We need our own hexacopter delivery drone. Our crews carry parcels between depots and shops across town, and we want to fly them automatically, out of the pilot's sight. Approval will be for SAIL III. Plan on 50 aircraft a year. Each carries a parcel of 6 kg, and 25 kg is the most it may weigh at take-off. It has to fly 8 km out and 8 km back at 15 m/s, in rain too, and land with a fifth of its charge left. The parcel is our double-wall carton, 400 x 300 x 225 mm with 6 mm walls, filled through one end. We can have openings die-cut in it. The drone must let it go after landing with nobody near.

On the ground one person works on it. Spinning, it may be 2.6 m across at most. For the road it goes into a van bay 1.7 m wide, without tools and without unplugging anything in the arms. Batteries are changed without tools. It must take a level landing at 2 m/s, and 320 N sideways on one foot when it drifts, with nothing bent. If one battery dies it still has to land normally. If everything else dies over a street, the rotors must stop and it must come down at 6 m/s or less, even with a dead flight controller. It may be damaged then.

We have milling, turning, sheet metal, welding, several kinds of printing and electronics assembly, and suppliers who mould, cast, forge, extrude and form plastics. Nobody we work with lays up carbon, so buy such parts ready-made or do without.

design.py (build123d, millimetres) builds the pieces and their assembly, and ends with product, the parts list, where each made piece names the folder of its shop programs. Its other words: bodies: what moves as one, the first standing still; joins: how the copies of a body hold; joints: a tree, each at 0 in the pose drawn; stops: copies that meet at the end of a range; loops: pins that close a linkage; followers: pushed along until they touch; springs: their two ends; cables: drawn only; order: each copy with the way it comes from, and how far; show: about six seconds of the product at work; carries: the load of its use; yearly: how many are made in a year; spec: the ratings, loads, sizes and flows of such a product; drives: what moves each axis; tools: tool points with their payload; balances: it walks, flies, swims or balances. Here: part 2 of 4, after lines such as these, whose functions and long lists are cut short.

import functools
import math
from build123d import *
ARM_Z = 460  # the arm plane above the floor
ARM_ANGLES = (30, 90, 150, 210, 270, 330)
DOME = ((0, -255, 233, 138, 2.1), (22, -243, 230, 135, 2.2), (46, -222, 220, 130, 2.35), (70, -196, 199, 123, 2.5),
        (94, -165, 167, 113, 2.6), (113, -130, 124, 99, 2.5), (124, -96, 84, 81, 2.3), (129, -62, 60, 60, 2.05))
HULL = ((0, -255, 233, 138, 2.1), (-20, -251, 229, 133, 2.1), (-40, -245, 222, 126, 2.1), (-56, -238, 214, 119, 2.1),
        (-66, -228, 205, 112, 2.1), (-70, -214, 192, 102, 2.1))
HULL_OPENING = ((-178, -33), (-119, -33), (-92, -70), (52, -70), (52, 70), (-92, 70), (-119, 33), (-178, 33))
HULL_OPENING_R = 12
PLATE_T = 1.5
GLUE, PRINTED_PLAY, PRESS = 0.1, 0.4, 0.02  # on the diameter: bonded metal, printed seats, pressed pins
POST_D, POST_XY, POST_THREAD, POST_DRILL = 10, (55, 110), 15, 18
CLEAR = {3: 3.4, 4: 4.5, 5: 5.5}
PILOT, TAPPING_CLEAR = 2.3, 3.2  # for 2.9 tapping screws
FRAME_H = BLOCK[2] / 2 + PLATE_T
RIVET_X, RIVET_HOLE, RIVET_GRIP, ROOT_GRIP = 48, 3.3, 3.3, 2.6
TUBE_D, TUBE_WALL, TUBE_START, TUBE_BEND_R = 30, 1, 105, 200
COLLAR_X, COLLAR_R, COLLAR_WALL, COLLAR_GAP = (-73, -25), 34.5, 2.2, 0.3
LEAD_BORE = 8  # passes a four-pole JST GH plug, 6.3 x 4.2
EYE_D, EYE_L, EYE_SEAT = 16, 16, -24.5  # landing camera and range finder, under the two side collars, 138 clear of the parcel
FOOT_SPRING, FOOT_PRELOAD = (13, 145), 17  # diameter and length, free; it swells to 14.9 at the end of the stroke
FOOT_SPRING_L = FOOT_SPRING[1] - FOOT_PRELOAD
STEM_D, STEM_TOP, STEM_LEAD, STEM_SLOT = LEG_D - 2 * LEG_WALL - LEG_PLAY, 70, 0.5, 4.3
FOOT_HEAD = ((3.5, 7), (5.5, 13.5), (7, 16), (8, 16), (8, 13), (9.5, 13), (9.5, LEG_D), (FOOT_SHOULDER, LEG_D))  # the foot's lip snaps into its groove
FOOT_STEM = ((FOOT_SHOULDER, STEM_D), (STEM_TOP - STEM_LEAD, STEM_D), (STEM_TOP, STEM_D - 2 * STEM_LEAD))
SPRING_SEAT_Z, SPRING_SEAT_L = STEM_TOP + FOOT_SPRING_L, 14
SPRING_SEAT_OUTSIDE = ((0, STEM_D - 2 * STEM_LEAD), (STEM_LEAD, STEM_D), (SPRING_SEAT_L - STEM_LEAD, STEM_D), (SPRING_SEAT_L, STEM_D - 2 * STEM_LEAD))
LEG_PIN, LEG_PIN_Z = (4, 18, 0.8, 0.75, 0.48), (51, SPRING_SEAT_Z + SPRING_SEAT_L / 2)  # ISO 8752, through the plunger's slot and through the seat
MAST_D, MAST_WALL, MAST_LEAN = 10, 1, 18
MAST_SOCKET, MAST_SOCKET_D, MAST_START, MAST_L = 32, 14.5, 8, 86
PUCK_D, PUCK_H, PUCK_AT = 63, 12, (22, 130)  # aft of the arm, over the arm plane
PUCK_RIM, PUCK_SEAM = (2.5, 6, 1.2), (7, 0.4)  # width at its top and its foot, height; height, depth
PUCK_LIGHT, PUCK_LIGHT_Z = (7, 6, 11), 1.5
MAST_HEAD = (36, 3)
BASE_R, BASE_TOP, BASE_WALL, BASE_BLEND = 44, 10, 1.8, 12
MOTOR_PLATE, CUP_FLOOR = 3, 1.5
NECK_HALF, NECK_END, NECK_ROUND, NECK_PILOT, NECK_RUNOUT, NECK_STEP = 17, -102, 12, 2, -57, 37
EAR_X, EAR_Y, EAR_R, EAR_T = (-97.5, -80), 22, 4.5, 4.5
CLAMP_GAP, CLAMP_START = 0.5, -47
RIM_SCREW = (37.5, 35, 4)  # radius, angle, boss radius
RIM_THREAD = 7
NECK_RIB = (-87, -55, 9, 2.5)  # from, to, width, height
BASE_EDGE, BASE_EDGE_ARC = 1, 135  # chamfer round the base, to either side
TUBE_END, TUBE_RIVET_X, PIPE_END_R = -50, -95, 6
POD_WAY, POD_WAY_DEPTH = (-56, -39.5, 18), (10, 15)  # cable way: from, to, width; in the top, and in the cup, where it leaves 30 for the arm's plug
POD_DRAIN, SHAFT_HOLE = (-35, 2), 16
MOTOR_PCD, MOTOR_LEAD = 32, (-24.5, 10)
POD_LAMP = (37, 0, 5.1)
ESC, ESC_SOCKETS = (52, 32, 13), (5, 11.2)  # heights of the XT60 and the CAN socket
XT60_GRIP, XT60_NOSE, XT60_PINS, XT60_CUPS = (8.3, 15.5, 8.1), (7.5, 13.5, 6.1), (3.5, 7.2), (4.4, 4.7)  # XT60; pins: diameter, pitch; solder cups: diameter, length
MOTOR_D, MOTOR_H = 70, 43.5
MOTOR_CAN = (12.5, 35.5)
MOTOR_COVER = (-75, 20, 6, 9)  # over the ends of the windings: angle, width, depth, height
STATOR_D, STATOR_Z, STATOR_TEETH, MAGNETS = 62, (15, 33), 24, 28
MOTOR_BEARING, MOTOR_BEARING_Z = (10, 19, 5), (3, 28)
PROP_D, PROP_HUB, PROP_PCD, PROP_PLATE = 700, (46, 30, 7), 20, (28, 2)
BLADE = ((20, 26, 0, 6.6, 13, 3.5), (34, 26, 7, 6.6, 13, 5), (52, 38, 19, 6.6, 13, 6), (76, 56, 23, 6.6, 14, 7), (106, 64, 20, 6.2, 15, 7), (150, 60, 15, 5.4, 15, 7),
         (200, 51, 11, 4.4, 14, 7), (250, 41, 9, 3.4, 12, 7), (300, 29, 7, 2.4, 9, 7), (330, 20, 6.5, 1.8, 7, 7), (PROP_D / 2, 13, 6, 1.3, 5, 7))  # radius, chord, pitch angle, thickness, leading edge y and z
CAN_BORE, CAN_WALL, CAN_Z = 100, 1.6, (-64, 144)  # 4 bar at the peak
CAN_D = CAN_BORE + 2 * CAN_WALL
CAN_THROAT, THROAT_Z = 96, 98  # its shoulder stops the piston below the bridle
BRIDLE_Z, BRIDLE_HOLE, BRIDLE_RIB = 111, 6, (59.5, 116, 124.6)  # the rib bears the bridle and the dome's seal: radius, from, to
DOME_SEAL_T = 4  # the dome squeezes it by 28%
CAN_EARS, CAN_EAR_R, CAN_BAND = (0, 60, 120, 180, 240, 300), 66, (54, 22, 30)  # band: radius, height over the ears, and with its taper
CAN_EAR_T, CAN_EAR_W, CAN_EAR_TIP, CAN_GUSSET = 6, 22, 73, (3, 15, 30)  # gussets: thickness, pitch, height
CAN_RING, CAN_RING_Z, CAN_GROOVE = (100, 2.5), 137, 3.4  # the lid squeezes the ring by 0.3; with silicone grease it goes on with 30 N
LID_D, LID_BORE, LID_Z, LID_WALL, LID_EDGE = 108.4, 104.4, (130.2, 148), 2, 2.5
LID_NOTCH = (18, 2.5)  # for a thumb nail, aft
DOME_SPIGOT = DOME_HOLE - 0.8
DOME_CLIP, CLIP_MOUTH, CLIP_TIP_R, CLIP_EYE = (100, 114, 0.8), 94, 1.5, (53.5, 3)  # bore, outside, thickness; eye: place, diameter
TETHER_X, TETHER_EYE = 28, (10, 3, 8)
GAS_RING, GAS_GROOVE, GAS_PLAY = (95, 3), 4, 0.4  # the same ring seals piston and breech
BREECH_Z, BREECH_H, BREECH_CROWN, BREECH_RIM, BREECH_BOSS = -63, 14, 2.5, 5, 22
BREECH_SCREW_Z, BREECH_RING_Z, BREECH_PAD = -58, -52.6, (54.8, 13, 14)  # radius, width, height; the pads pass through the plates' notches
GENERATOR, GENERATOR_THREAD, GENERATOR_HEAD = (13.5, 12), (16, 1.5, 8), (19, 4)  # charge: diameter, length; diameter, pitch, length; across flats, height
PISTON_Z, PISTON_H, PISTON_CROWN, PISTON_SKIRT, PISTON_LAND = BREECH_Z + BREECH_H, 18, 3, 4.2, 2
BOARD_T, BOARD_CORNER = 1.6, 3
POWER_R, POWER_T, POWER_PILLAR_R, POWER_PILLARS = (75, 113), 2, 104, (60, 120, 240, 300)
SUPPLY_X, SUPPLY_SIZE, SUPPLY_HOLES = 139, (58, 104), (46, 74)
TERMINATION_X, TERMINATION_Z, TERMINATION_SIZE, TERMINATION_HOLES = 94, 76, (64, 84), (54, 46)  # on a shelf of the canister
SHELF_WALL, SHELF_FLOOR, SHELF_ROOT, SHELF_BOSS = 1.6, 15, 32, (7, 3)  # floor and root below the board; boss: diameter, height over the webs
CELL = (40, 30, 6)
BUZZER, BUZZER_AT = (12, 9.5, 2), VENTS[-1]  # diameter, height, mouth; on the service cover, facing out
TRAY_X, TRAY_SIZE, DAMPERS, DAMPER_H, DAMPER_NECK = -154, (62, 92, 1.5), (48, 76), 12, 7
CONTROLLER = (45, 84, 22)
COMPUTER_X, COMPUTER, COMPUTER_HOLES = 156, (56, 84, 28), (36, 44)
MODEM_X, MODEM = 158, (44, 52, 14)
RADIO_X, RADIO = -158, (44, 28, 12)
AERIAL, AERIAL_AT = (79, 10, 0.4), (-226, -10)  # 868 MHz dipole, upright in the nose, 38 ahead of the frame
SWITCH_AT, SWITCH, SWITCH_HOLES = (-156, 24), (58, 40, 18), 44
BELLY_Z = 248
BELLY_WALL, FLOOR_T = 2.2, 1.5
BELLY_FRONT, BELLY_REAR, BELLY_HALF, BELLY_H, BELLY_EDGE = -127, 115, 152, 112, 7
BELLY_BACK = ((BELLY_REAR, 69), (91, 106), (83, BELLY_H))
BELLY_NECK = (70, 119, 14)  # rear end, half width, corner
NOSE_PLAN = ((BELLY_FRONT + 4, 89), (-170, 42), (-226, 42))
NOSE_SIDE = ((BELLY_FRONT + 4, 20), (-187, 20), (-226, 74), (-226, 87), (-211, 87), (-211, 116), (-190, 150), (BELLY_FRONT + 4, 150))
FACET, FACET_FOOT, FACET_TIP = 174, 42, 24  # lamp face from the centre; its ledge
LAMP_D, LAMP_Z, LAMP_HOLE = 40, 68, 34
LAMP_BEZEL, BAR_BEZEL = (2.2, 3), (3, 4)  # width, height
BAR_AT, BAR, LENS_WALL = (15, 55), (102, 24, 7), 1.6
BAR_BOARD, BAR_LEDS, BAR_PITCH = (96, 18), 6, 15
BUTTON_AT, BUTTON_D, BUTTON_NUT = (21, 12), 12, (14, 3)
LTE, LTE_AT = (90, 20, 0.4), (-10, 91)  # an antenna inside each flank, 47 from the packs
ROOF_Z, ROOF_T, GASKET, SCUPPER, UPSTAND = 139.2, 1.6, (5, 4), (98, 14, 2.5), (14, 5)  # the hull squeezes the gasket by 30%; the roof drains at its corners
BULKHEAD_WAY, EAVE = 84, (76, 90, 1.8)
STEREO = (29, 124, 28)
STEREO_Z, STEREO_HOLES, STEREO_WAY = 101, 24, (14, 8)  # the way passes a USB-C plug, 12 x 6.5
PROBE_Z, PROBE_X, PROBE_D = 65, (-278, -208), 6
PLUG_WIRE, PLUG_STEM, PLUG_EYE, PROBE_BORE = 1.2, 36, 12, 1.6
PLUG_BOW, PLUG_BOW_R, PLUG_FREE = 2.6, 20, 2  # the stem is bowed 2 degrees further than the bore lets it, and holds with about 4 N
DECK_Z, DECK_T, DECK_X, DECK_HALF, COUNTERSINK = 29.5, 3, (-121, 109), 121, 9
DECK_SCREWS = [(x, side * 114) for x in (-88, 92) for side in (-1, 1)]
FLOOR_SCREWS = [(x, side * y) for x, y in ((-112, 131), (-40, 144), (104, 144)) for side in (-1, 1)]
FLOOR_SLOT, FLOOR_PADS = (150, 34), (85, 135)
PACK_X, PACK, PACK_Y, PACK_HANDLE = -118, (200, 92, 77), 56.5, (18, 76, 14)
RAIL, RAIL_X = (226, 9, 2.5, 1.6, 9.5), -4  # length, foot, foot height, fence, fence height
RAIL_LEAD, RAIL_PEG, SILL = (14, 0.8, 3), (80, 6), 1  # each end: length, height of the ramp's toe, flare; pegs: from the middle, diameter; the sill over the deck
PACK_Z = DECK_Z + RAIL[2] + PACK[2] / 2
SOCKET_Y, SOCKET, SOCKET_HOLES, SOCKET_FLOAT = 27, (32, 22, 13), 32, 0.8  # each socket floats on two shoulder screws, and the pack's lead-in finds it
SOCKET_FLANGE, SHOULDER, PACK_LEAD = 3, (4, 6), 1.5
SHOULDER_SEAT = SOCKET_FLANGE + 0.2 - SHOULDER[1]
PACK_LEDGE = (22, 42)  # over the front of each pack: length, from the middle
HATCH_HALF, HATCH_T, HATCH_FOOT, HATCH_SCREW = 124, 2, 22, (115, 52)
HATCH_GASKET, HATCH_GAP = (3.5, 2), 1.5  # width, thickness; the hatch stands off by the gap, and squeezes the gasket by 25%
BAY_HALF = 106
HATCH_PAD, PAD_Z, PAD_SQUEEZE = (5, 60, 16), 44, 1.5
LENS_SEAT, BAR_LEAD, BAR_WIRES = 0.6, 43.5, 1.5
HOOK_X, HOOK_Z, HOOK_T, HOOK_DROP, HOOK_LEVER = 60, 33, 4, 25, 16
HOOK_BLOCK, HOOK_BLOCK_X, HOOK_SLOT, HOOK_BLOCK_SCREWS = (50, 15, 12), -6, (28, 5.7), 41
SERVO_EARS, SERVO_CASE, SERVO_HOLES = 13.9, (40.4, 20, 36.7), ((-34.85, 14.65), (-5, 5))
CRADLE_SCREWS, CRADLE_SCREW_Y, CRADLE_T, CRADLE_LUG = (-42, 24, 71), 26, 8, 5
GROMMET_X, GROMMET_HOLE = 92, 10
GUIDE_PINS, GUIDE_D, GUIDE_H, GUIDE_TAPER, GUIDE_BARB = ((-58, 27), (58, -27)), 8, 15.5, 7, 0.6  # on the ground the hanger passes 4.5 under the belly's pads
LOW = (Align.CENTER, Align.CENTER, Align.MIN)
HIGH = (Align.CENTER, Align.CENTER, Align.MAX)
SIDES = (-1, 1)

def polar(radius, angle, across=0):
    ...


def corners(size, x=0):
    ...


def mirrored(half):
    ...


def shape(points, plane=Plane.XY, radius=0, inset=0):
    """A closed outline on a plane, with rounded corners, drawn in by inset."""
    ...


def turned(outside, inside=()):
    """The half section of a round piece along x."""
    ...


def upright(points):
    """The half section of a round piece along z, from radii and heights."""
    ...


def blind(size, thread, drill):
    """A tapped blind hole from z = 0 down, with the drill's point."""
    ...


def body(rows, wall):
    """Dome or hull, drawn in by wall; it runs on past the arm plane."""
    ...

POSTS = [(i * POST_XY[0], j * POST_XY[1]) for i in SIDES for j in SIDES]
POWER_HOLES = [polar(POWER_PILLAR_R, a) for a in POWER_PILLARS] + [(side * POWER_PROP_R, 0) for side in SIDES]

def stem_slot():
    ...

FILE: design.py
def make_foot_plunger():
    slot = stem_slot()
    with BuildPart() as plunger:
        revolve(turned(FOOT_HEAD + FOOT_STEM), Axis.X)
        extrude(slot, STEM_D, both=True, mode=Mode.SUBTRACT)
    return plunger.part


def make_foot_spring():  # as fitted
    d, free = FOOT_SPRING
    with BuildPart() as spring:
        Cylinder(d / 2 * math.sqrt(free / FOOT_SPRING_L), FOOT_SPRING_L, align=LOW)
    return spring.part


def make_spring_seat():
    with BuildPart() as seat:
        revolve(turned(SPRING_SEAT_OUTSIDE), Axis.X)
        with Locations((SPRING_SEAT_L / 2, 0, 0)):
            Cylinder(LEG_PIN[0] / 2, 2 * STEM_D, mode=Mode.SUBTRACT)
    return seat.part


def make_mast():
    with BuildPart() as mast:
        Cylinder(MAST_D / 2, MAST_L, align=LOW)
        Cylinder(MAST_D / 2 - MAST_WALL, MAST_L, align=LOW, mode=Mode.SUBTRACT)
    return mast.part


MAST_TOP = Pos(-PUCK_AT[0], 0, COLLAR_R - PUCK_AT[1]) * Rot(0, MAST_LEAN, 0) * Pos(0, 0, MAST_START + MAST_L)  # from the puck's underside, x aft


def make_mast_head():
    with BuildPart() as head:
        with Locations(MAST_TOP * Pos(0, 0, -12)):
            Cylinder(MAST_SOCKET_D / 2, 30, align=LOW)
        split(bisect_by=Plane.XY.offset(-1), keep=Keep.BOTTOM)
        Cylinder(MAST_HEAD[0] / 2, MAST_HEAD[1], align=HIGH)
        with Locations(MAST_TOP):
            Cylinder((MAST_D + PRINTED_PLAY) / 2, 20, align=HIGH, mode=Mode.SUBTRACT)
            Cylinder(LEAD_BORE / 2, 30, mode=Mode.SUBTRACT)
    return head.part


def make_antenna():
    r, (top, foot, rim), (seam, notch) = PUCK_D / 2, PUCK_RIM, PUCK_SEAM
    with BuildPart() as puck:
        revolve(upright([(0, 0), (r - 9, 0), (r, 4), (r, seam - notch), (r - notch, seam), (r, seam + notch), (r, PUCK_H - 1), (r - 1, PUCK_H), (r - top, PUCK_H), (r - foot, PUCK_H - rim),
                         (0, PUCK_H - rim)]), Axis.Z)
        with Locations(*[(0, side * (r - PUCK_LIGHT[1] / 2), PUCK_LIGHT_Z) for side in SIDES]):
            Box(*PUCK_LIGHT, align=LOW, mode=Mode.SUBTRACT)
    return puck.part


def make_antenna_light():
    with BuildPart() as light:
        Box(*PUCK_LIGHT, align=LOW)
        fillet(light.edges().filter_by(Axis.X).group_by(Axis.Y)[-1], 1.5)
    return light.part


# ---- Motor pod
EARS = [(x, side * EAR_Y) for x in EAR_X for side in SIDES]
RIM_SCREWS = [polar(RIM_SCREW[0], side * RIM_SCREW[1]) for side in SIDES]
MOTOR_SCREWS = [polar(MOTOR_PCD / 2, 45 + 90 * k) for k in range(4)]
PROP_SCREWS = [polar(PROP_PCD / 2, 45 + 90 * k) for k in range(4)]
RIM_HOLE = blind(3, RIM_THREAD - 1, RIM_THREAD + 0.8)


def pod_outline(ears):
    with BuildSketch() as outline:
        Circle(BASE_R)
        Rectangle(-NECK_END, 2 * NECK_HALF, align=(Align.MAX, Align.CENTER))
        fillet([v for v in outline.vertices() if NECK_END < v.X < 0 and abs(abs(v.Y) - NECK_HALF) < 0.01], BASE_BLEND)
        if ears:
            with Locations(*[(x, 0) for x in EAR_X]):
                SlotCenterToCenter(2 * EAR_Y, 2 * EAR_R, rotation=90)
            fillet([v for v in outline.vertices() if EAR_X[0] < v.X < EAR_X[1] + 2 * EAR_R and abs(abs(v.Y) - NECK_HALF) < 0.01], 3.2)
    return outline.sketch


def pod_room():
    with BuildSketch() as room:
        Circle(BASE_R - BASE_WALL)
        for side in SIDES:
            with Locations(Rot(0, 0, side * RIM_SCREW[1]) * Pos(RIM_SCREW[0] + 5, 0)):
                SlotCenterToCenter(10, 2 * RIM_SCREW[2], mode=Mode.SUBTRACT)
        fillet([v for v in room.vertices() if abs(math.hypot(v.X, v.Y) - BASE_R + BASE_WALL) < 0.01 and abs(v.Y) > 1], 3.1)
    return room.sketch


def neck_rounding():
    """What is taken off both upper edges of the neck; it runs out toward the base."""
    z, y = NECK_HALF - NECK_ROUND, NECK_HALF + NECK_PILOT
    with BuildSketch() as half:
        with Locations((0, z)):
            Rectangle(NECK_PILOT + NECK_ROUND, NECK_ROUND + 1, align=Align.MIN)
        with Locations((NECK_PILOT + NECK_ROUND, z)):
            Circle(NECK_ROUND, mode=Mode.SUBTRACT)
    section = Plane.YZ.location * (half.sketch + half.sketch.mirror(Plane.YZ))
    with BuildPart() as cut:
        revolve(Plane.YZ.location * half.sketch, Axis.Z)
        extrude(section, 70, dir=(-1, 0, 0))
    return [cut.part.moved(Location((NECK_RUNOUT, side * y, 0))) for side in SIDES]


def pod_half(base_h, floor, way_depth):
    """Top or cup, drawn upward from the split."""
    body_outline, ear_outline, room, rounding = pod_outline(False), pod_outline(True), pod_room(), neck_rounding()
    with BuildPart() as half:
        extrude(body_outline, NECK_HALF)
        add(rounding, mode=Mode.SUBTRACT)
        extrude(ear_outline, EAR_T)
        if base_h < NECK_HALF:
            with Locations((0, 0, base_h)):
                Cylinder(NECK_STEP, NECK_HALF, align=LOW, mode=Mode.SUBTRACT)
                Box(2 * 30, 2 * BASE_R + 2, NECK_HALF, align=LOW, mode=Mode.SUBTRACT)
                Box(BASE_R + 1, 2 * BASE_R + 2, NECK_HALF, align=(Align.MIN, Align.CENTER, Align.MIN), mode=Mode.SUBTRACT)
                with Locations(*[(0, side * (NECK_HALF + 20), 0) for side in SIDES]):
                    Box(-2 * NECK_RUNOUT, 40, NECK_HALF, align=LOW, mode=Mode.SUBTRACT)
        extrude(room, base_h - floor, mode=Mode.SUBTRACT)
        with BuildPart(mode=Mode.SUBTRACT) as seat:  # the tube stops where its seat rounds off
            with BuildSketch(Plane.YZ.offset(TUBE_END + PIPE_END_R)):
                Circle(TUBE_D / 2)
            extrude(amount=NECK_END)
            fillet(seat.edges().sort_by(Axis.X)[-1], PIPE_END_R)
        with BuildSketch():
            with Locations((POD_WAY[0], 0)):
                RectangleRounded(POD_WAY[1] - POD_WAY[0], POD_WAY[2], 3.1, align=(Align.MIN, Align.CENTER))
        extrude(amount=way_depth, mode=Mode.SUBTRACT)
    return half.part


def make_mount_top():
    half = pod_half(BASE_TOP, MOTOR_PLATE, POD_WAY_DEPTH[0])
    rim_edge = revolve(upright([(BASE_R - BASE_EDGE, 0), (BASE_R + 1, 0), (BASE_R + 1, -BASE_EDGE - 1)]), Axis.Z, 2 * BASE_EDGE_ARC).rotate(Axis.Z, -BASE_EDGE_ARC)
    with BuildPart() as top:
        add(half)
        with Locations((0, 0, BASE_TOP)):
            add(rim_edge, mode=Mode.SUBTRACT)
        with Locations(*[(*polar(BASE_R + 1, side * BASE_EDGE_ARC), BASE_TOP) for side in SIDES]):
            Cone(0, BASE_EDGE + 1, BASE_EDGE + 1, align=HIGH, mode=Mode.SUBTRACT)  # the chamfer runs out
        with BuildSketch(Plane.XY.offset(NECK_HALF)):
            with Locations((NECK_RIB[0], 0)):
                RectangleRounded(NECK_RIB[1] - NECK_RIB[0], NECK_RIB[2], 1, align=(Align.MIN, Align.CENTER))
        extrude(amount=NECK_RIB[3])
        with Locations((CLAMP_START, 0, 0)):
            Box(70, 2 * BASE_R, CLAMP_GAP, align=(Align.MAX, Align.CENTER, Align.MIN), mode=Mode.SUBTRACT)
        for d, places in ((CLEAR[3], EARS), (CLEAR[4], MOTOR_SCREWS), (MOTOR_LEAD[1], [(MOTOR_LEAD[0], 0)]), (SHAFT_HOLE, [(0, 0)]), (RIVET_HOLE, [(TUBE_RIVET_X, 0)])):
            with Locations(*places):
                Cylinder(d / 2, 40, mode=Mode.SUBTRACT)
        with Locations(*[Location((x, y, 0), (180, 0, 0)) for x, y in RIM_SCREWS]):
            add(RIM_HOLE, mode=Mode.SUBTRACT)
    return top.part


def make_mount_cup():
    half = pod_half(NECK_HALF, CUP_FLOOR, POD_WAY_DEPTH[1])
    with BuildPart() as cup:
        add(half)
        for d, places in ((CLEAR[3], EARS + RIM_SCREWS), (POD_LAMP[2], [POD_LAMP[:2]]), (POD_DRAIN[1], [(POD_DRAIN[0], 0)])):
            with Locations(*places):
                Cylinder(d / 2, 40, mode=Mode.SUBTRACT)
    return cup.part


def xt60(width, height, plane):
    """The keyed outline of an XT60."""
    w, h, key = width / 2, height / 2, height / 4
    return shape(mirrored([(-w, h), (w - key, h), (w, h - key)]), plane)


def make_arm_plug():  # XT60, on the end of the arm's leads
    (pin, pitch), (cup, cup_l) = XT60_PINS, XT60_CUPS
    with BuildPart() as plug:
        extrude(xt60(*XT60_GRIP[1:], Plane.YZ), XT60_GRIP[0], dir=(-1, 0, 0))
        extrude(xt60(*XT60_NOSE[1:], Plane.YZ), XT60_NOSE[0], dir=(1, 0, 0))
        with Locations(*[Location((0, side * pitch / 2, 0), (0, 90, 0)) for side in SIDES]):
            Cylinder(cup / 2, XT60_GRIP[0] + cup_l, align=HIGH)
            Cylinder((pin - PRESS) / 2, XT60_NOSE[0], align=LOW, mode=Mode.SUBTRACT)
    return plug.part


def make_speed_controller():
    (nose, width, height), (pin, pitch), mouth = XT60_NOSE, XT60_PINS, Plane.YZ.shift_origin((0, 0, ESC_SOCKETS[0])).offset(-ESC[0] / 2)
    with BuildPart() as esc:
        Box(*ESC, align=LOW)
        fillet(esc.edges().filter_by(Axis.Z), 3)
        with Locations((0, 0, ESC[2])):
            with GridLocations(0, 4, 1, 7):
                Box(ESC[0] - 10, 2, 3, mode=Mode.SUBTRACT)
        extrude(xt60(width + 0.2, height + 0.2, mouth), nose + 0.5, dir=(1, 0, 0), mode=Mode.SUBTRACT)  # keyed sockets for the arm's leads: XT60 and CAN
        with Locations(*[mouth.location * Pos(side * pitch / 2, 0, 1) for side in SIDES]):
            Cylinder(pin / 2, nose, align=LOW)
        with Locations((-ESC[0] / 2, 0, ESC_SOCKETS[1])):
            Box(8, 6.4, 2.4, mode=Mode.SUBTRACT)
    return esc.part


def make_motor_base():
    r, seat = MOTOR_D / 2, MOTOR_BEARING[1] / 2
    low, high = MOTOR_BEARING_Z[0] + MOTOR_BEARING[2], MOTOR_BEARING_Z[1]
    with BuildPart() as base:
        revolve(upright([(seat, 0), (r - 5, 0), (r - 5, 2.5), (r, 4), (r, MOTOR_CAN[0] - 0.6), (r - 3, MOTOR_CAN[0] - 0.6), (r - 5, 7), (12, 7), (12, STATOR_Z[1]),
                         (seat, STATOR_Z[1]), (seat, high), (seat - 1, high), (seat - 1, low), (seat, low)]), Axis.Z)
        with Locations(*MOTOR_SCREWS):
            Cylinder(2, 14, mode=Mode.SUBTRACT)
        with Locations((MOTOR_LEAD[0], 0)):
            Cylinder(MOTOR_LEAD[1] / 2 - 0.5, 16, mode=Mode.SUBTRACT)
    return base.part


def make_motor_cover():
    _, width, depth, height = MOTOR_COVER
    with BuildPart() as cover:
        with Locations((MOTOR_D / 2 + depth, 0, 0)):
            Box(2 * depth, width, height, align=(Align.MAX, Align.CENTER, Align.MIN))
        fillet(cover.edges().group_by(Axis.X)[-1] - cover.edges().group_by(Axis.Z)[0], 2)
        Cylinder(MOTOR_D / 2, height, align=LOW, mode=Mode.SUBTRACT)
    return cover.part


def make_motor_stator():
    middle, stack = sum(STATOR_Z) / 2, STATOR_Z[1] - STATOR_Z[0]
    with BuildPart() as stator:
        with Locations((0, 0, middle)):
            with BuildSketch(Plane.XY.offset(middle)):
                Circle(20)
                Circle(12, mode=Mode.SUBTRACT)
                with PolarLocations(STATOR_D / 2 - 0.9, STATOR_TEETH):
                    Rectangle(1.4, 6.6)
        extrude(amount=stack / 2, both=True)
        with BuildSketch(Plane.XY.offset(middle)):  # coils
            with PolarLocations(24.6, STATOR_TEETH):
                Rectangle(10, 4.6)
        extrude(amount=stack / 2 + 2.2, both=True)
    return stator.part


def make_motor_can():
    r = MOTOR_D / 2 - 0.5
    with BuildPart() as can:
        revolve(upright([(r - 1.3, MOTOR_CAN[0]), (r, MOTOR_CAN[0]), (r, MOTOR_CAN[1]), (r - 1.3, MOTOR_CAN[1])]), Axis.Z)
        with BuildSketch(Plane.XY.offset(STATOR_Z[0])):  # magnets
            with PolarLocations(STATOR_D / 2 + 1.4, MAGNETS):
                Rectangle(2, 5.8)
        extrude(amount=STATOR_Z[1] - STATOR_Z[0])
    return can.part


def make_motor_bell():
    r, shaft, rim, under = MOTOR_D / 2, MOTOR_BEARING[0] / 2, MOTOR_CAN[1], MOTOR_BEARING_Z[0]
    with BuildPart() as bell:
        revolve(upright([(0, 1), (shaft, 1), (shaft, under - 1), (6.2, under - 1), (6.2, under), (shaft, under), (shaft, STATOR_Z[1]), (6.2, STATOR_Z[1]), (6.2, rim + 0.5), (14, rim + 0.5),
                         (18, rim + 4.5), (r - 2, rim + 2.5), (r - 2, rim), (r, rim), (r, rim + 4.5), (r - 1, rim + 5.5), (20, MOTOR_H), (shaft, MOTOR_H), (shaft, MOTOR_H + 5), (0, MOTOR_H + 5)]), Axis.Z)
        with Locations(*[(x, y, MOTOR_H) for x, y in PROP_SCREWS]):
            Cylinder(1.5, 6.5, align=HIGH, mode=Mode.SUBTRACT)
    return bell.part


def make_motor_bearing():
    bore, outside, width = MOTOR_BEARING
    with BuildPart() as bearing:
        a, b = bore / 2 + 0.02, outside / 2
        revolve(upright([(a, 0), (a + 1.3, 0), (a + 1.3, 0.3), (b - 1.2, 0.3), (b - 1.2, 0), (b, 0), (b, width), (b - 1.2, width), (b - 1.2, width - 0.3), (a + 1.3, width - 0.3), (a + 1.3, width), (a, width)]), Axis.Z)
    return bearing.part


def aerofoil(radius, chord, angle, thick, lead_y, lead_z, hand):
    def point(u, face):
        camber = 0.14 * chord * u * (1 - u) * min(angle / 6, 1)
        height = camber + face * max(thick * 1.3 * math.sqrt(u) * (1 - u), 0.25 * u)
        along, up = polar(u * chord, -angle, height)
        return Vector(radius, hand * (lead_y - along), lead_z + up)
    steps = (1, 0.8, 0.55, 0.3, 0.12, 0.03)
    points = [*(point(u, 1) for u in steps), point(0, 0), *(point(u, -1) for u in reversed(steps))]
    return Wire([Edge.make_spline(points, parameters=[-math.sqrt(u) for u in steps] + [0] + [math.sqrt(u) for u in reversed(steps)]), Edge.make_line(points[-1], points[0])])


def propeller(hand):
    blade = Solid.make_loft([aerofoil(*row, hand) for row in BLADE])
    with BuildPart() as prop:
        with BuildSketch():
            RectangleRounded(*PROP_HUB[:2], 9)
        extrude(amount=PROP_HUB[2])
        add([blade, blade.rotate(Axis.Z, 180)])
        Cylinder(MOTOR_BEARING[0] / 2 + 0.03, 20, mode=Mode.SUBTRACT)
        with Locations(*PROP_SCREWS):
            Cylinder(1.6, 20, mode=Mode.SUBTRACT)
    return prop.part


def make_ccw_propeller():
    return propeller(1)


def make_cw_propeller():
    return propeller(-1)


def make_propeller_plate():
    with BuildPart() as plate:
        with BuildSketch():
            Circle(PROP_PLATE[0] / 2)
            with Locations((0, 0), *PROP_SCREWS):
                Circle(CLEAR[3] / 2, mode=Mode.SUBTRACT)
        extrude(amount=PROP_PLATE[1])
    return plate.part


# ---- Parachute
def tether_eye():
    """A lug that stands on z = 0, for a cord."""
    with BuildPart() as eye:
        Box(*TETHER_EYE, align=LOW)
        with Locations(Location((0, 0, TETHER_EYE[2] / 2), (90, 0, 0))):
            Cylinder(1.6, TETHER_EYE[1], mode=Mode.SUBTRACT)
    return eye.part


BRIDLE_ANGLES = [math.degrees(math.atan2(y, x)) for x, y in POSTS]


def shelf():
    """Two webs and a floor on the canister's back, for the termination board and its cell."""
    (length, width), (boss, proud) = TERMINATION_HOLES, SHELF_BOSS
    tip, top, floor = TERMINATION_X + length / 2, TERMINATION_Z - proud, TERMINATION_Z - SHELF_FLOOR
    with BuildPart() as part:
        for side in SIDES:
            web = shape([(40, TERMINATION_Z - SHELF_ROOT), (tip, floor - SHELF_WALL), (tip, top), (40, top)], Plane.XZ.offset(side * width / 2))
            extrude(web, SHELF_WALL / 2, both=True)
        with Locations((tip, 0, floor)):
            Box(CELL[0] + 6, width, SHELF_WALL, align=(Align.MAX, Align.CENTER, Align.MAX))
        with Locations(*[(x, y, TERMINATION_Z) for x, y in corners(TERMINATION_HOLES, TERMINATION_X)]):
            Cylinder(boss / 2, SHELF_FLOOR, align=HIGH)
            Cylinder(PILOT / 2, 10, align=HIGH, mode=Mode.SUBTRACT)
        Cylinder(CAN_BORE / 2 + 0.5, 300, mode=Mode.SUBTRACT)
    return part.part


def radial(radius, z, angles):
    """Places round the canister, z outward."""
    return [Rot(0, 0, a) * Location((radius, 0, z), (0, 90, 0)) for a in angles]

def make_canister():
    r, bore, throat, (low, high) = CAN_D / 2, CAN_BORE / 2, CAN_THROAT / 2, CAN_Z
    groove, ears, clip, clip_top = CAN_RING[0] / 2, FRAME_H + CAN_EAR_T, DOME_CLIP[0] / 2, DOME[-1][0] + DOME_CLIP[2]
    (band, band_h, taper), (rib, rib_low, rib_high), (under, over) = CAN_BAND, BRIDLE_RIB, (CAN_RING_Z + side * CAN_GROOVE / 2 for side in SIDES)
    rack, eye, spigot, (web, pitch, rise) = shelf(), BRIDLE_HOLE / 2, DOME_SPIGOT / 2, CAN_GUSSET
    with BuildPart() as ear:
        with Locations((CAN_EAR_TIP, 0, FRAME_H)):
            Box(CAN_EAR_TIP - throat, CAN_EAR_W, CAN_EAR_T, align=(Align.MAX, Align.CENTER, Align.MIN))
        fillet(ear.edges().filter_by(Axis.Z).group_by(Axis.X)[-1], 6)
        for side in SIDES:
            extrude(shape([(throat, ears), (CAN_EAR_TIP - web, ears), (throat, ears + rise)], Plane.XZ.offset(side * pitch / 2)), web / 2, both=True)
        Cylinder(r - 0.5, 300, mode=Mode.SUBTRACT)
        with Locations((CAN_EAR_R, 0, ears)):
            Cylinder(CLEAR[4] / 2, CAN_EAR_T, align=HIGH, mode=Mode.SUBTRACT)
    with BuildPart() as fairlead:  # no edge meets the bridle
        with BuildSketch(Plane.XZ):
            with BuildLine():
                ThreePointArc((eye + 1.5, -2.6), (eye, 0), (eye + 1.5, 2.6))
                Polyline((eye + 1.5, 2.6), (eye + 1.5, 4), (0, 4), (0, -4), (eye + 1.5, -4), (eye + 1.5, -2.6))
            make_face()
        revolve(axis=Axis.Z)
    with BuildPart() as can:
        revolve(upright([(r, low), (r, FRAME_H), (band, FRAME_H), (band, ears + band_h), (r, ears + taper), (r, THROAT_Z - 8), (r + 1, THROAT_Z - 4), (r + 1, rib_low - 1), (rib, rib_low + 3), (rib, rib_high),
                         (spigot, rib_high), (spigot, clip_top - 1.6), (spigot - 0.6, clip_top - 1), (clip, clip_top - 1), (clip, clip_top), (r, clip_top), (r, under), (groove, under), (groove, over),
                         (r, over), (r, high - 1), (r - 0.6, high), (throat + 1, high), (throat, high - 2), (throat, THROAT_Z + bore - throat), (bore, THROAT_Z), (bore, low + 1.6), (bore + 0.6, low)]), Axis.Z)
        with PolarLocations(0, len(CAN_EARS), CAN_EARS[0]):
            add(ear)
        with BuildSketch(Plane.XY.offset(low)):
            with PolarLocations(BREECH_PAD[0] - 3, len(ARM_ANGLES), ARM_ANGLES[0]):
                Rectangle(6, BREECH_PAD[1])
            Circle(r - 0.5, mode=Mode.SUBTRACT)
        extrude(amount=BREECH_PAD[2])
        with Locations(*radial(r, BREECH_SCREW_Z, ARM_ANGLES)):
            Cylinder(2.1, 10, mode=Mode.SUBTRACT)
        with Locations(*radial((throat + r + 1) / 2, BRIDLE_Z, BRIDLE_ANGLES)):
            add(fairlead, mode=Mode.SUBTRACT)
        add(rack)
    return can.part


# The breech lies along x, from its open end
BREECH_D, BREECH_GROOVE = CAN_BORE - GAS_PLAY, BREECH_RING_Z - BREECH_Z - GAS_GROOVE / 2
BREECH_OUTSIDE = ((0, BREECH_D), (BREECH_H - 0.5, BREECH_D), (BREECH_H, BREECH_D - 1))
BREECH_HOLLOW = ((0, BREECH_D - 2 * BREECH_RIM), (BREECH_H - BREECH_CROWN, BREECH_D - 2 * BREECH_RIM), (BREECH_H - BREECH_CROWN, BREECH_BOSS), (BREECH_H - GENERATOR_THREAD[2], BREECH_BOSS))
BREECH_SCREWS = [Rot(a, 0, 0) * Pos(BREECH_SCREW_Z - BREECH_Z, 0, BREECH_D / 2) for a in ARM_ANGLES]


def make_breech():
    d, _, length = GENERATOR_THREAD
    with BuildPart() as breech:
        revolve(turned(BREECH_OUTSIDE, (*BREECH_HOLLOW, (BREECH_H - length, d), (BREECH_H, d))), Axis.X)
        revolve(turned(((BREECH_GROOVE, CAN_D), (BREECH_GROOVE + GAS_GROOVE, CAN_D)), ((BREECH_GROOVE, GAS_RING[0]), (BREECH_GROOVE + GAS_GROOVE, GAS_RING[0]))), Axis.X, mode=Mode.SUBTRACT)
        with Locations(*BREECH_SCREWS):
            Cylinder(2, 2 * BREECH_RIM + 2, mode=Mode.SUBTRACT)
    return breech.part


def make_dome_clip():  # a hook in its eye draws it off aft, from under the shut lid, and the dome lifts
    (bore, outside, thick), (place, eye) = DOME_CLIP, CLIP_EYE
    tip = math.degrees(math.asin(CLIP_MOUTH / bore))
    with BuildPart() as clip:
        with BuildSketch() as outline:
            Circle(outside / 2)
            Circle(bore / 2, mode=Mode.SUBTRACT)
            add(shape([(0, 0), *mirrored([polar(outside, 180 - tip), (-outside, outside)])]), mode=Mode.SUBTRACT)
            fillet([v for v in outline.vertices() if v.X < 0], CLIP_TIP_R)
            with Locations((place, 0)):
                Circle(eye / 2, mode=Mode.SUBTRACT)
        extrude(amount=thick)
    return clip.part


def make_dome_seal():
    with BuildPart() as seal:
        with BuildSketch():
            Circle(BRIDLE_RIB[0])
            Circle(DOME_SPIGOT / 2, mode=Mode.SUBTRACT)
        extrude(amount=DOME_SEAL_T)
    return seal.part


def make_piston():
    r, groove, under, land = BREECH_D / 2, GAS_RING[0] / 2, PISTON_H - PISTON_CROWN, PISTON_LAND
    with BuildPart() as piston:
        revolve(upright([(r - PISTON_SKIRT, 0), (r, 0), (r, land), (groove, land), (groove, land + GAS_GROOVE), (r, land + GAS_GROOVE), (r, PISTON_H - 2), (r - 2, PISTON_H), (0, PISTON_H),
                         (0, under), (r - PISTON_SKIRT, under), (r - 2, under - 2), (r - 2, 2 * land + GAS_GROOVE + 2), (r - PISTON_SKIRT, 2 * land + GAS_GROOVE)]), Axis.Z)
    return piston.part


def make_lid():
    height, eye = LID_Z[1] - LID_Z[0], tether_eye()
    with BuildPart() as lid:
        Cylinder(LID_D / 2, height, align=LOW)
        fillet(lid.edges().sort_by(Axis.Z)[-1], LID_EDGE)
        Cylinder(LID_BORE / 2, CAN_Z[1] - LID_Z[0], align=LOW, mode=Mode.SUBTRACT)
        Cylinder(CAN_THROAT / 2 + 1, height - LID_WALL, align=LOW, mode=Mode.SUBTRACT)
        Cone(LID_BORE / 2 + 0.6, LID_BORE / 2, 1.5, align=LOW, mode=Mode.SUBTRACT)
        Box(LID_D, *LID_NOTCH, align=(Align.MIN, Align.CENTER, Align.MIN), mode=Mode.SUBTRACT)
        with Locations(Location((TETHER_X, 0, height - LID_WALL), (180, 0, 0))):
            add(eye)
    return lid.part


def make_canopy():
    with BuildPart() as pack:
        Cylinder(CAN_THROAT / 2, LID_Z[1] - LID_WALL - PISTON_Z - PISTON_H, align=LOW)
        fillet(pack.edges().filter_by(GeomType.CIRCLE), 8)
    return pack.part


def make_gas_generator():
    (d, _, length), (flats, head) = GENERATOR_THREAD, GENERATOR_HEAD
    with BuildPart() as generator:
        Cylinder(GENERATOR[0] / 2, length + GENERATOR[1], align=LOW)
        chamfer(generator.edges().sort_by(Axis.Z)[-1], 2)
        Cylinder(d / 2, length, align=LOW)
        with BuildSketch():
            RegularPolygon(flats / 2, 6, major_radius=False)
            Circle(5.5, mode=Mode.SUBTRACT)  # keyed socket; it shorts the igniter while unplugged
        extrude(amount=-head)
    return generator.part


# ---- Avionics
def board(size, holes):
    with BuildPart() as laminate:
        with BuildSketch():
            RectangleRounded(*size, BOARD_CORNER)
            if holes:
                with Locations(*corners(holes)):
                    Circle(1.6, mode=Mode.SUBTRACT)
        extrude(amount=BOARD_T)
    return laminate.part


def make_power_board():
    with BuildPart() as laminate:
        with BuildSketch():
            Circle(POWER_R[1])
            Circle(POWER_R[0], mode=Mode.SUBTRACT)
            with Locations(*POWER_HOLES):
                Circle(1.6, mode=Mode.SUBTRACT)
        extrude(amount=POWER_T)
    return laminate.part


def make_supply_board():
    return board(SUPPLY_SIZE, SUPPLY_HOLES)


def make_termination_board():
    return board(TERMINATION_SIZE, TERMINATION_HOLES)


def make_light_board():
    return board(BAR_BOARD, None)


def make_controller_tray():
    with BuildPart() as tray:
        with BuildSketch():
            RectangleRounded(*TRAY_SIZE[:2], 6)
            RectangleRounded(26, 46, 5, mode=Mode.SUBTRACT)
            with Locations(*corners(DAMPERS)):
                Circle(DAMPER_NECK / 2, mode=Mode.SUBTRACT)
        extrude(amount=TRAY_SIZE[2])
    return tray.part


def make_damper():
    neck, top = DAMPER_NECK / 2, DAMPER_H + TRAY_SIZE[2]
    with BuildPart() as damper:
        revolve(upright([(1.5, -PLATE_T - 1.5), (4.2, -PLATE_T - 1.5), (5, -PLATE_T), (neck, -PLATE_T), (neck, 0), (5, 0), (6.5, DAMPER_H * 0.35), (6.5, DAMPER_H * 0.65), (5, DAMPER_H),
                         (neck, DAMPER_H), (neck, top), (5, top), (4.2, top + 1.5), (1.5, top + 1.5)]), Axis.Z)
    return damper.part


def cased(size, holes=(), ribs=0, plugs=0):
    """A cased unit standing on z = 0, with M3 holes below, cooling ribs on top and a row of keyed sockets on each side that faces along x."""
    with BuildPart() as unit:
        Box(*size, align=LOW)
        fillet(unit.edges().filter_by(Axis.Z), 3)
        if holes:
            with Locations(*holes):
                Cylinder(1.5, 7, align=LOW, mode=Mode.SUBTRACT)
        if ribs:
            with Locations((0, 0, size[2])):
                with GridLocations(0, (size[1] - 10) / ribs, 1, ribs):
                    Box(size[0], (size[1] - 10) / ribs / 2, size[2] / 3, mode=Mode.SUBTRACT)
        if plugs:
            with Locations((0, 0, size[2] * 0.5)):
                with GridLocations(size[0], (size[1] - 8) / plugs, 2, plugs):
                    Box(8, 8, 4.5, mode=Mode.SUBTRACT)
    return unit.part


def make_flight_controller():
    carrier = cased((CONTROLLER[0], CONTROLLER[1] - 22, 12), plugs=5)
    with BuildPart() as controller:
        add(carrier)
        with Locations((0, 0, 12)):
            Box(38, 38, CONTROLLER[2] - 6, align=LOW)
    return controller.part


def make_computer():
    return cased(COMPUTER, corners(COMPUTER_HOLES), ribs=10, plugs=5)


def make_modem():
    return cased(MODEM, plugs=3)


def make_radio():
    return cased(RADIO, plugs=2)


def film(size):
    """A self-adhesive antenna on z = 0, with the bead where its coax is soldered on."""
    with BuildPart() as antenna:
        Box(*size, align=LOW)
        Box(6, 4, 2, align=LOW)
    return antenna.part


def make_aerial():
    return film(AERIAL)


def make_lte_antenna():
    return film(LTE)


def make_termination_cell():
    return cased(CELL)


def make_buzzer():
    d, height, mouth = BUZZER
    with BuildPart() as buzzer:
        Cylinder(d / 2, height, align=LOW)
        Cylinder(mouth / 2, 2, align=LOW, mode=Mode.SUBTRACT)
    return buzzer.part


def make_battery_switch():
    return cased(SWITCH, [(side * SWITCH_HOLES / 2, 0) for side in SIDES], ribs=5)


# ---- Belly module
def lamp_place(side):
    """On the middle of the lamp face, z outward."""
    outward = Vector(-1, side, 0).normalized()
    corner = Vector(BELLY_FRONT, side * BELLY_HALF, LAMP_Z)
    return Plane(corner - outward * (corner.dot(outward) - FACET), x_dir=(0, 0, 1), z_dir=outward).location


def flank_place(side, x, z):
    """On the port (-1) or starboard (1) wall, z outward."""
    return Plane((x, side * BELLY_HALF, z), x_dir=(-side, 0, 0), z_dir=(0, side, 0)).location


def belly_block(inset):
    """The battery bay with its side pods, drawn in by inset."""
    low, corner = -10, -Vector(BELLY_FRONT, -BELLY_HALF).dot(Vector(1, 1).normalized())
    end = [(-BELLY_HALF, low), (BELLY_HALF, low), (BELLY_HALF, BELLY_H - BELLY_EDGE), (BELLY_HALF - BELLY_EDGE, BELLY_H), (BELLY_EDGE - BELLY_HALF, BELLY_H), (-BELLY_HALF, BELLY_H - BELLY_EDGE)]
    facet = [(FACET, 140), (FACET, FACET_FOOT), (corner, FACET_TIP), (2 * corner - FACET, 2 * FACET_TIP - FACET_FOOT), (2 * corner - FACET, 140)]
    with BuildPart() as block:
        extrude(shape([(BELLY_FRONT, low), (BELLY_REAR, low), *BELLY_BACK, (BELLY_FRONT, BELLY_H)], Plane.XZ, inset=inset), 200, both=True)
        extrude(shape(end, Plane.YZ, inset=inset), 200, both=True, mode=Mode.INTERSECT)
        for side in SIDES:
            extrude(shape(facet, Plane((0, 0, 0), x_dir=(-1, side, 0), z_dir=(side, 1, 0)), inset=-inset), 80, both=True, mode=Mode.SUBTRACT)
    return block.part


def nose_block(inset):
    with BuildPart() as block:
        extrude(shape(NOSE_SIDE, Plane.XZ, inset=inset), 100, both=True)
        extrude(shape(mirrored(NOSE_PLAN), inset=inset), 200, both=True, mode=Mode.INTERSECT)
    return block.part


def neck_outline(inset):
    rear, half, corner = BELLY_NECK
    return shape(mirrored([(BELLY_FRONT, half), (rear, half)]), Plane.XY.offset(BELLY_H - 6), corner - inset, inset)


def make_belly_housing():
    outer, room, nose, nose_room = belly_block(0), belly_block(BELLY_WALL), nose_block(0), nose_block(BELLY_WALL)
    hull = body(HULL, -0.8).moved(Location((0, 0, ARM_Z - BELLY_Z)))
    wall_y, bulkhead = BELLY_HALF - BELLY_WALL, BELLY_FRONT + BELLY_WALL
    with BuildPart() as ledges:  # they hold the packs down
        with Locations(*[(BELLY_FRONT, side * (PACK_LEDGE[1] + BELLY_NECK[1]) / 2, BELLY_H) for side in SIDES]):
            Box(PACK_LEDGE[0], BELLY_NECK[1] - PACK_LEDGE[1], BELLY_WALL, align=(Align.MIN, Align.CENTER, Align.MAX))
        extrude(neck_outline(1), 10, dir=(0, 0, 1), mode=Mode.INTERSECT)
    with BuildPart() as roof:  # with the gasket it keeps rain from the packs and their plugs
        add(nose)
        extrude(neck_outline(1), 54, dir=(0, 0, 1))
        with Locations((0, 0, ROOF_Z)):
            Box(500, 300, ROOF_T, align=HIGH, mode=Mode.INTERSECT)
        with Locations(*[(x, y, ROOF_Z) for x, y in POSTS]):  # a bead of silicone seals each post
            Cylinder(UPSTAND[0] / 2, UPSTAND[1], align=LOW)
            Cylinder((POST_D + 2 * PRINTED_PLAY) / 2, 20, mode=Mode.SUBTRACT)
        extrude(shape(HULL_OPENING, radius=HULL_OPENING_R), 200, both=True, mode=Mode.SUBTRACT)
    with BuildPart() as housing:
        add([outer, nose])
        extrude(neck_outline(0), 54, dir=(0, 0, 1))
        add([room, nose_room & Solid.make_box(200, 300, 200, Plane((BELLY_FRONT - 200, -150, 0)))], mode=Mode.SUBTRACT)
        extrude(neck_outline(BELLY_WALL), 60, dir=(0, 0, 1), mode=Mode.SUBTRACT)
        split(bisect_by=Plane.XY.offset(FLOOR_T))
        with Locations((BELLY_FRONT, 0, STEREO_Z - 10)):  # cable way through the bulkhead
            Box(10, BULKHEAD_WAY, 70, align=LOW, mode=Mode.SUBTRACT)
        with Locations((BELLY_REAR, 0, DECK_Z + SILL)):  # battery door
            Box(2 * (BELLY_REAR - 78), 2 * BAY_HALF, BELLY_H - BELLY_WALL - DECK_Z - SILL, align=LOW, mode=Mode.SUBTRACT)
        add([ledges.part, roof.part])
        with Locations(*[(x, side * SCUPPER[0], ROOF_Z) for x in (BELLY_FRONT, BELLY_NECK[0]) for side in SIDES]):
            Box(8, *SCUPPER[1:], align=LOW, mode=Mode.SUBTRACT)
        eave = [(EAVE[0], BELLY_H), (BELLY_BACK[-1][0], BELLY_H), (BELLY_BACK[-1][0], BELLY_H + 0.3), (EAVE[1], BELLY_H + 0.3), (EAVE[1], BELLY_H + EAVE[2]), (EAVE[0] + EAVE[2], BELLY_H + EAVE[2])]
        extrude(shape(eave, Plane.XZ), HATCH_HALF + 2, both=True)  # over the hatch's upper edge
        for x, y in DECK_SCREWS:  # ledges that rest on the deck
            with Locations((x, math.copysign((abs(y) - 5 + wall_y + 1) / 2, y), DECK_Z)):
                Box(10, wall_y + 6 - abs(y), 12, align=LOW)
            with Locations((x, y, DECK_Z)):
                Cylinder(PILOT / 2, 10, align=LOW, mode=Mode.SUBTRACT)
        for x, y in FLOOR_SCREWS:
            with Locations((x, math.copysign((abs(y) - 4 + wall_y + 1) / 2, y), FLOOR_T)):
                Box(8, wall_y + 5 - abs(y), 12, align=LOW)
            with Locations((x, y, FLOOR_T)):
                Cylinder(PILOT / 2, 10, align=LOW, mode=Mode.SUBTRACT)
        for side in SIDES:
            with Locations(Location((BELLY_REAR, side * HATCH_SCREW[0], HATCH_SCREW[1]), (0, 90, 0))):
                Cylinder(5.5, 12, align=HIGH)
                Cylinder(2.5, 10, align=HIGH, mode=Mode.SUBTRACT)
            with Locations((bulkhead, side * SOCKET_Y, PACK_Z)):  # battery socket
                Box(10, SOCKET[1] + 2 * SOCKET_FLOAT, SOCKET[2] + 2 * SOCKET_FLOAT, mode=Mode.SUBTRACT)
                with Locations(*[Location((0, j * SOCKET_HOLES / 2, 0), (0, 90, 0)) for j in SIDES]):
                    Cylinder(4.2, 12, align=HIGH)
                    Cylinder(3, -SHOULDER_SEAT, align=HIGH, mode=Mode.SUBTRACT)
                    Cylinder(2, 11, align=HIGH, mode=Mode.SUBTRACT)
            with Locations(lamp_place(side)):
                Cylinder(LAMP_D / 2 + LAMP_BEZEL[0], LAMP_BEZEL[1], align=LOW)
                Cylinder((LAMP_D + PRINTED_PLAY) / 2, LAMP_BEZEL[1], align=LOW, mode=Mode.SUBTRACT)
                Cylinder((LAMP_HOLE + PRINTED_PLAY) / 2, 10, mode=Mode.SUBTRACT)
            with BuildSketch(Plane(flank_place(side, *BAR_AT))):
                RectangleRounded(BAR[0] + 2 * BAR_BEZEL[0], BAR[1] + 2 * BAR_BEZEL[0], BAR_BEZEL[0])
            extrude(amount=BAR_BEZEL[1])
            with Locations(flank_place(side, *BAR_AT)):
                with Locations((0, 0, -LENS_SEAT)):
                    Box(BAR[0] + 0.4, BAR[1] + 0.4, BAR[2], align=LOW, mode=Mode.SUBTRACT)
                with Locations((side * BAR_LEAD, 0)):
                    Cylinder(4, 10, mode=Mode.SUBTRACT)
            with Locations(flank_place(side, *BUTTON_AT)):
                Cylinder((BUTTON_D + PRINTED_PLAY) / 2, 10, mode=Mode.SUBTRACT)
        with Locations(Location((PROBE_X[1], 0, PROBE_Z), (0, 90, 0))):
            with Locations((0, 0, 2)):
                Cylinder(PROBE_D / 2 + 2.5, 19, align=HIGH)
            Cylinder((PROBE_D + PRINTED_PLAY) / 2, 30, align=HIGH, mode=Mode.SUBTRACT)
            Cylinder(1.8, 6, mode=Mode.SUBTRACT)
        with Locations(Location((NOSE_SIDE[4][0], 0, STEREO_Z), (0, 90, 0))):
            Box(*STEREO_WAY[::-1], 10, mode=Mode.SUBTRACT)
            with GridLocations(0, STEREO_HOLES, 1, 2):
                Cylinder(CLEAR[3] / 2, 10, mode=Mode.SUBTRACT)
        add(hull, mode=Mode.SUBTRACT)
    return max(housing.solids(), key=lambda s: s.volume)


def make_belly_gasket():
    with BuildPart() as gasket:
        with BuildSketch():
            offset(shape(HULL_OPENING, radius=HULL_OPENING_R), GASKET[0])
            add(shape(HULL_OPENING, radius=HULL_OPENING_R), mode=Mode.SUBTRACT)
        extrude(amount=GASKET[1], dir=(0, 0, 1))
    return gasket.part


PUSHER_END = PACK_X + PACK[0] + HATCH_PAD[0] - PAD_SQUEEZE


def make_hatch():
    back = [(BELLY_REAR, HATCH_FOOT), *BELLY_BACK]
    with BuildPart() as hatch:
        extrude(shape([*back, (60, BELLY_H), (60, HATCH_FOOT)], Plane.XZ, inset=-HATCH_GAP - HATCH_T), HATCH_HALF, both=True)
        with Locations((BELLY_BACK[-1][0] + 1, 0, HATCH_FOOT)):
            Box(50, 2 * HATCH_HALF, BELLY_H - HATCH_FOOT, align=(Align.MIN, Align.CENTER, Align.MIN), mode=Mode.INTERSECT)
        extrude(shape([*back, (60, BELLY_H), (60, HATCH_FOOT)], Plane.XZ, inset=-HATCH_GAP), 200, both=True, mode=Mode.SUBTRACT)
        with Locations((BELLY_REAR + HATCH_GAP, 0, DECK_Z + SILL + 0.3)):  # a lip that finds the sill
            Box(4 + HATCH_GAP, 2 * BAY_HALF - 0.6, 2, align=(Align.MAX, Align.CENTER, Align.MIN))
        with Locations(*[(PUSHER_END, side * PACK_Y, PAD_Z) for side in SIDES]):  # they hold the packs on their plugs
            Box(BELLY_REAR + HATCH_GAP - PUSHER_END, HATCH_PAD[1], HATCH_PAD[2], align=(Align.MIN, Align.CENTER, Align.CENTER))
            with Locations((HATCH_T, 0, -HATCH_T)):
                Box(BELLY_REAR + HATCH_GAP - PUSHER_END - HATCH_T, HATCH_PAD[1] - 2 * HATCH_T, HATCH_PAD[2], align=(Align.MIN, Align.CENTER, Align.CENTER), mode=Mode.SUBTRACT)
        with Locations(*[Location((BELLY_REAR, side * HATCH_SCREW[0], HATCH_SCREW[1]), (0, 90, 0)) for side in SIDES]):
            Cylinder(5, HATCH_GAP, align=LOW)  # it rests on the housing here
            Cylinder(CLEAR[4] / 2, 10, mode=Mode.SUBTRACT)
    return hatch.part


def make_hatch_gasket():  # a frame round the battery door, stuck into the hatch
    (width, thick), sill = HATCH_GASKET, DECK_Z + SILL
    back = [(BELLY_REAR, HATCH_FOOT), *BELLY_BACK, (60, BELLY_H), (60, HATCH_FOOT)]
    with BuildPart() as gasket:
        extrude(shape(back, Plane.XZ, inset=-HATCH_GAP), BAY_HALF + width, both=True)
        with Locations((BELLY_BACK[-1][0] + 1, 0, sill - width)):
            Box(50, 2 * HATCH_HALF, BELLY_H - sill + width, align=(Align.MIN, Align.CENTER, Align.MIN), mode=Mode.INTERSECT)
        extrude(shape(back, Plane.XZ, inset=thick - HATCH_GAP), 200, both=True, mode=Mode.SUBTRACT)
        with Locations((BELLY_REAR, 0, sill)):
            Box(2 * (BELLY_REAR - 78), 2 * BAY_HALF, BELLY_H - BELLY_WALL - sill, align=LOW, mode=Mode.SUBTRACT)
    return gasket.part


def make_hatch_pad():
    with BuildPart() as pad:
        with BuildSketch():
            RectangleRounded(HATCH_PAD[1], HATCH_PAD[2], 3)
        extrude(amount=HATCH_PAD[0])
    return pad.part


HOOK_SCREWS = [(side * (HOOK_X + HOOK_BLOCK_X + i * HOOK_BLOCK_SCREWS / 2), 0) for side in SIDES for i in SIDES]
CRADLE_Y = SERVO_EARS + CRADLE_T / 2
CRADLE_HOLES = [(x, CRADLE_SCREW_Y) for x in CRADLE_SCREWS]
RAILS = [Location((RAIL_X, side * PACK_Y + edge * (PACK[1] / 2 + 0.2), 0), (0, 0, 90 + 90 * edge)) for side in SIDES for edge in SIDES]
RAIL_PEGS = [(side * RAIL_PEG[0], RAIL[1] / 2) for side in SIDES]
RAIL_HOLES = [tuple((rail * Pos(*peg)).position)[:2] for rail in RAILS for peg in RAIL_PEGS]
DECK_HOLES = ((CLEAR[5], POSTS), (RAIL_PEG[1] + 0.2, RAIL_HOLES), (CLEAR[4], HOOK_SCREWS), (TAPPING_CLEAR, DECK_SCREWS), (3, CRADLE_HOLES), (GROMMET_HOLE, [(GROMMET_X, 0)]))
DECK_SLOTS = [(side * (HOOK_X + HOOK_BLOCK_X), 0, HOOK_SLOT[0], 8) for side in SIDES] + [(1, -2, 24, 12)]
# The strip from post to post under each hook widens toward the middle. Packs and parcel at 16 g bend it with 460 MPa at the rims of its holes and 320 elsewhere, against 503 at yield
DECK_WINDOWS, DECK_WINDOW_R = (((-14, 30), (14, 30), (38, 92), (-38, 92)), ((-113, 34), (-100, 34), (-70, 92), (-113, 92)), ((101, 40), (101, 92), (70, 92)), ((-26, 108), (26, 108), (36, 130), (-36, 130))), 6


def make_deck():
    sink = (COUNTERSINK - CLEAR[4]) / 2
    with BuildPart() as deck:
        with BuildSketch():
            with Locations((sum(DECK_X) / 2, 0)):
                RectangleRounded(DECK_X[1] - DECK_X[0], 2 * DECK_HALF, 4)
            for d, places in DECK_HOLES:
                with Locations(*places):
                    Circle(d / 2, mode=Mode.SUBTRACT)
            for x, y, length, width in DECK_SLOTS:
                with Locations((x, y)):
                    RectangleRounded(length, width, 0.4 * width, mode=Mode.SUBTRACT)
            for window in DECK_WINDOWS:
                for side in SIDES:
                    add(shape([(x, side * y) for x, y in window[::side]], radius=DECK_WINDOW_R), mode=Mode.SUBTRACT)
        extrude(amount=DECK_T)
        with Locations(*HOOK_SCREWS):
            Cone(COUNTERSINK / 2, CLEAR[4] / 2, sink, align=LOW, mode=Mode.SUBTRACT)
    return deck.part


def make_battery_rail():
    (length, foot, height, fence, fence_h), (lead, toe, flare) = RAIL, RAIL_LEAD
    a, b = length / 2 - lead, length / 2
    edge = [(-b, -flare), (-a, 0), (a, 0), (b, -flare)]
    with BuildPart() as rail:
        extrude(shape([(-b, 0), (b, 0), (b, toe), (a, height), (-a, height), (-b, toe)], Plane.XZ), 2 * foot, both=True)
        extrude(shape([*edge, (b, foot), (-b, foot)]), height, both=True, mode=Mode.INTERSECT)
        extrude(shape([*edge, *((x, y - fence) for x, y in reversed(edge))]), fence_h, dir=(0, 0, 1))
        with Locations(*RAIL_PEGS):
            Cylinder(RAIL_PEG[1] / 2, DECK_T - 0.4, align=HIGH)
    return rail.part


def make_belly_floor():
    with BuildPart() as floor:
        with BuildSketch():
            with Locations(((BELLY_FRONT + BELLY_REAR) / 2, 0)):
                RectangleRounded(BELLY_REAR - BELLY_FRONT, 2 * BELLY_HALF, 1.5)
            RectangleRounded(*FLOOR_SLOT, 5, mode=Mode.SUBTRACT)
            with Locations(*GUIDE_PINS):
                Circle(GUIDE_D / 2 + 0.5, mode=Mode.SUBTRACT)
            with Locations(*FLOOR_SCREWS):
                Circle(TAPPING_CLEAR / 2, mode=Mode.SUBTRACT)
        extrude(amount=FLOOR_T)
    return floor.part


def make_battery_pack():
    with BuildPart() as pack:
        Box(*PACK, align=(Align.MIN, Align.CENTER, Align.CENTER))
        fillet(pack.edges().filter_by(Axis.X), 3)
        with Locations((0, SOCKET_Y - PACK_Y, 0)):
            Box(2 * (BELLY_FRONT + BELLY_WALL + SOCKET[0] / 2 - PACK_X), SOCKET[1] + 0.2, SOCKET[2] + 0.2, mode=Mode.SUBTRACT)
        chamfer(pack.faces().sort_by(Axis.X)[0].inner_wires()[0].edges(), PACK_LEAD)
        with BuildSketch(Plane.XY):  # handle
            with Locations((PACK[0] - 8, 0)):
                RectangleRounded(PACK_HANDLE[0] + 8, PACK_HANDLE[1], 7, align=(Align.MIN, Align.CENTER))
            with Locations((PACK[0], 0)):
                Rectangle(PACK_HANDLE[0] - 4, PACK_HANDLE[1] - 12, align=(Align.MIN, Align.CENTER), mode=Mode.SUBTRACT)
        extrude(amount=PACK_HANDLE[2] / 2, both=True)
    return pack.part


def make_battery_socket():
    with BuildPart() as socket:
        Box(*SOCKET)
        chamfer(socket.edges().group_by(Axis.X)[-1], 1.2)
        with BuildSketch(Plane.YZ):
            RectangleRounded(SOCKET_HOLES + 10, SOCKET[2] + 6, 3)
            with GridLocations(SOCKET_HOLES, 0, 2, 1):
                Circle(SHOULDER[0] / 2 + SOCKET_FLOAT, mode=Mode.SUBTRACT)
        extrude(amount=SOCKET_FLANGE)
        with Locations(*[Location((SOCKET[0] / 2, j * 5.5, 0), (0, 90, 0)) for j in SIDES]):
            Cylinder(3.5, 16, mode=Mode.SUBTRACT)
    return socket.part


def make_lamp():
    with BuildPart() as lamp:
        revolve(upright([(0, -14), (LAMP_HOLE / 2 - 1, -14), (LAMP_HOLE / 2, -13), (LAMP_HOLE / 2, 0), (LAMP_D / 2, 0), (LAMP_D / 2, 6), (0, 6)]), Axis.Z)
        fillet(lamp.edges().sort_by(Axis.Z)[-1], 4)
    return lamp.part


def make_lens():
    with BuildPart() as lens:
        with BuildSketch():
            RectangleRounded(*BAR[:2], 2)
        extrude(amount=BAR[2])
        fillet(lens.edges().group_by(Axis.Z)[-1], 1.5)
        with BuildSketch():
            RectangleRounded(BAR[0] - 2 * LENS_WALL, BAR[1] - 2 * LENS_WALL, 1)
        extrude(amount=BAR[2] - LENS_WALL, mode=Mode.SUBTRACT)
        with Locations((0, 0, BAR[2] - LENS_WALL)):  # a bead over each lamp
            with GridLocations(BAR_PITCH, 0, BAR_LEDS, 1):
                Cone(7, 4, LENS_WALL + 1.4, align=LOW)
    return lens.part


def make_button():
    r = BUTTON_D / 2
    with BuildPart() as button:
        revolve(upright([(0, -18), (r - 1, -18), (r - 1, -12), (r, -12), (r, 0), (r + 1, 0), (r + 1, 1.5), (4.5, 2), (4.5, 6), (3.8, 6.7), (0, 6.7)]), Axis.Z)
    return button.part


def make_button_nut():
    with BuildPart() as nut:
        with BuildSketch():
            RegularPolygon(BUTTON_NUT[0] / 2, 6, major_radius=False)
            Circle(BUTTON_D / 2, mode=Mode.SUBTRACT)
        extrude(amount=BUTTON_NUT[1])
    return nut.part


def make_stereo_camera():
    with BuildPart() as camera:
        with BuildSketch(Plane.YZ):
            RectangleRounded(*STEREO[1:], 9)
        extrude(amount=-STEREO[0])
        fillet(camera.edges().group_by(Axis.X)[0], 2)
        with Locations(*[Location((-STEREO[0], y, 0), (0, 90, 0)) for y in (-47.5, -11, 14, 47.5)]):
            Cylinder(5, 2, mode=Mode.SUBTRACT)
        with Locations(*[Location((0, side * STEREO_HOLES / 2, 0), (0, 90, 0)) for side in SIDES]):
            Cylinder(1.5, 7, align=HIGH, mode=Mode.SUBTRACT)
    return camera.part


def make_down_sensor():
    with BuildPart() as sensor:
        revolve(upright([(0, 1.5), (5, 1.5), (6, 0), (EYE_D / 2, 0), (EYE_D / 2, EYE_L), (0, EYE_L)]), Axis.Z)
    return sensor.part


def make_airspeed_probe():
    with BuildPart() as probe:
        revolve(turned(((0, 3.5), (4, PROBE_D), (PROBE_X[1] - PROBE_X[0], PROBE_D)), ((0, PROBE_BORE), (PROBE_X[1] - PROBE_X[0], PROBE_BORE))), Axis.X)
    return probe.part


PLUG_TILT = math.radians(PLUG_BOW / 2)
PLUG_LEG = PLUG_STEM / 2 - PLUG_BOW_R * PLUG_TILT
PLUG_TIP, PLUG_HEADING = (PLUG_STEM - 2, 0, (PLUG_WIRE - PROBE_BORE) / 2), (-math.cos(PLUG_TILT), 0, math.sin(PLUG_TILT))
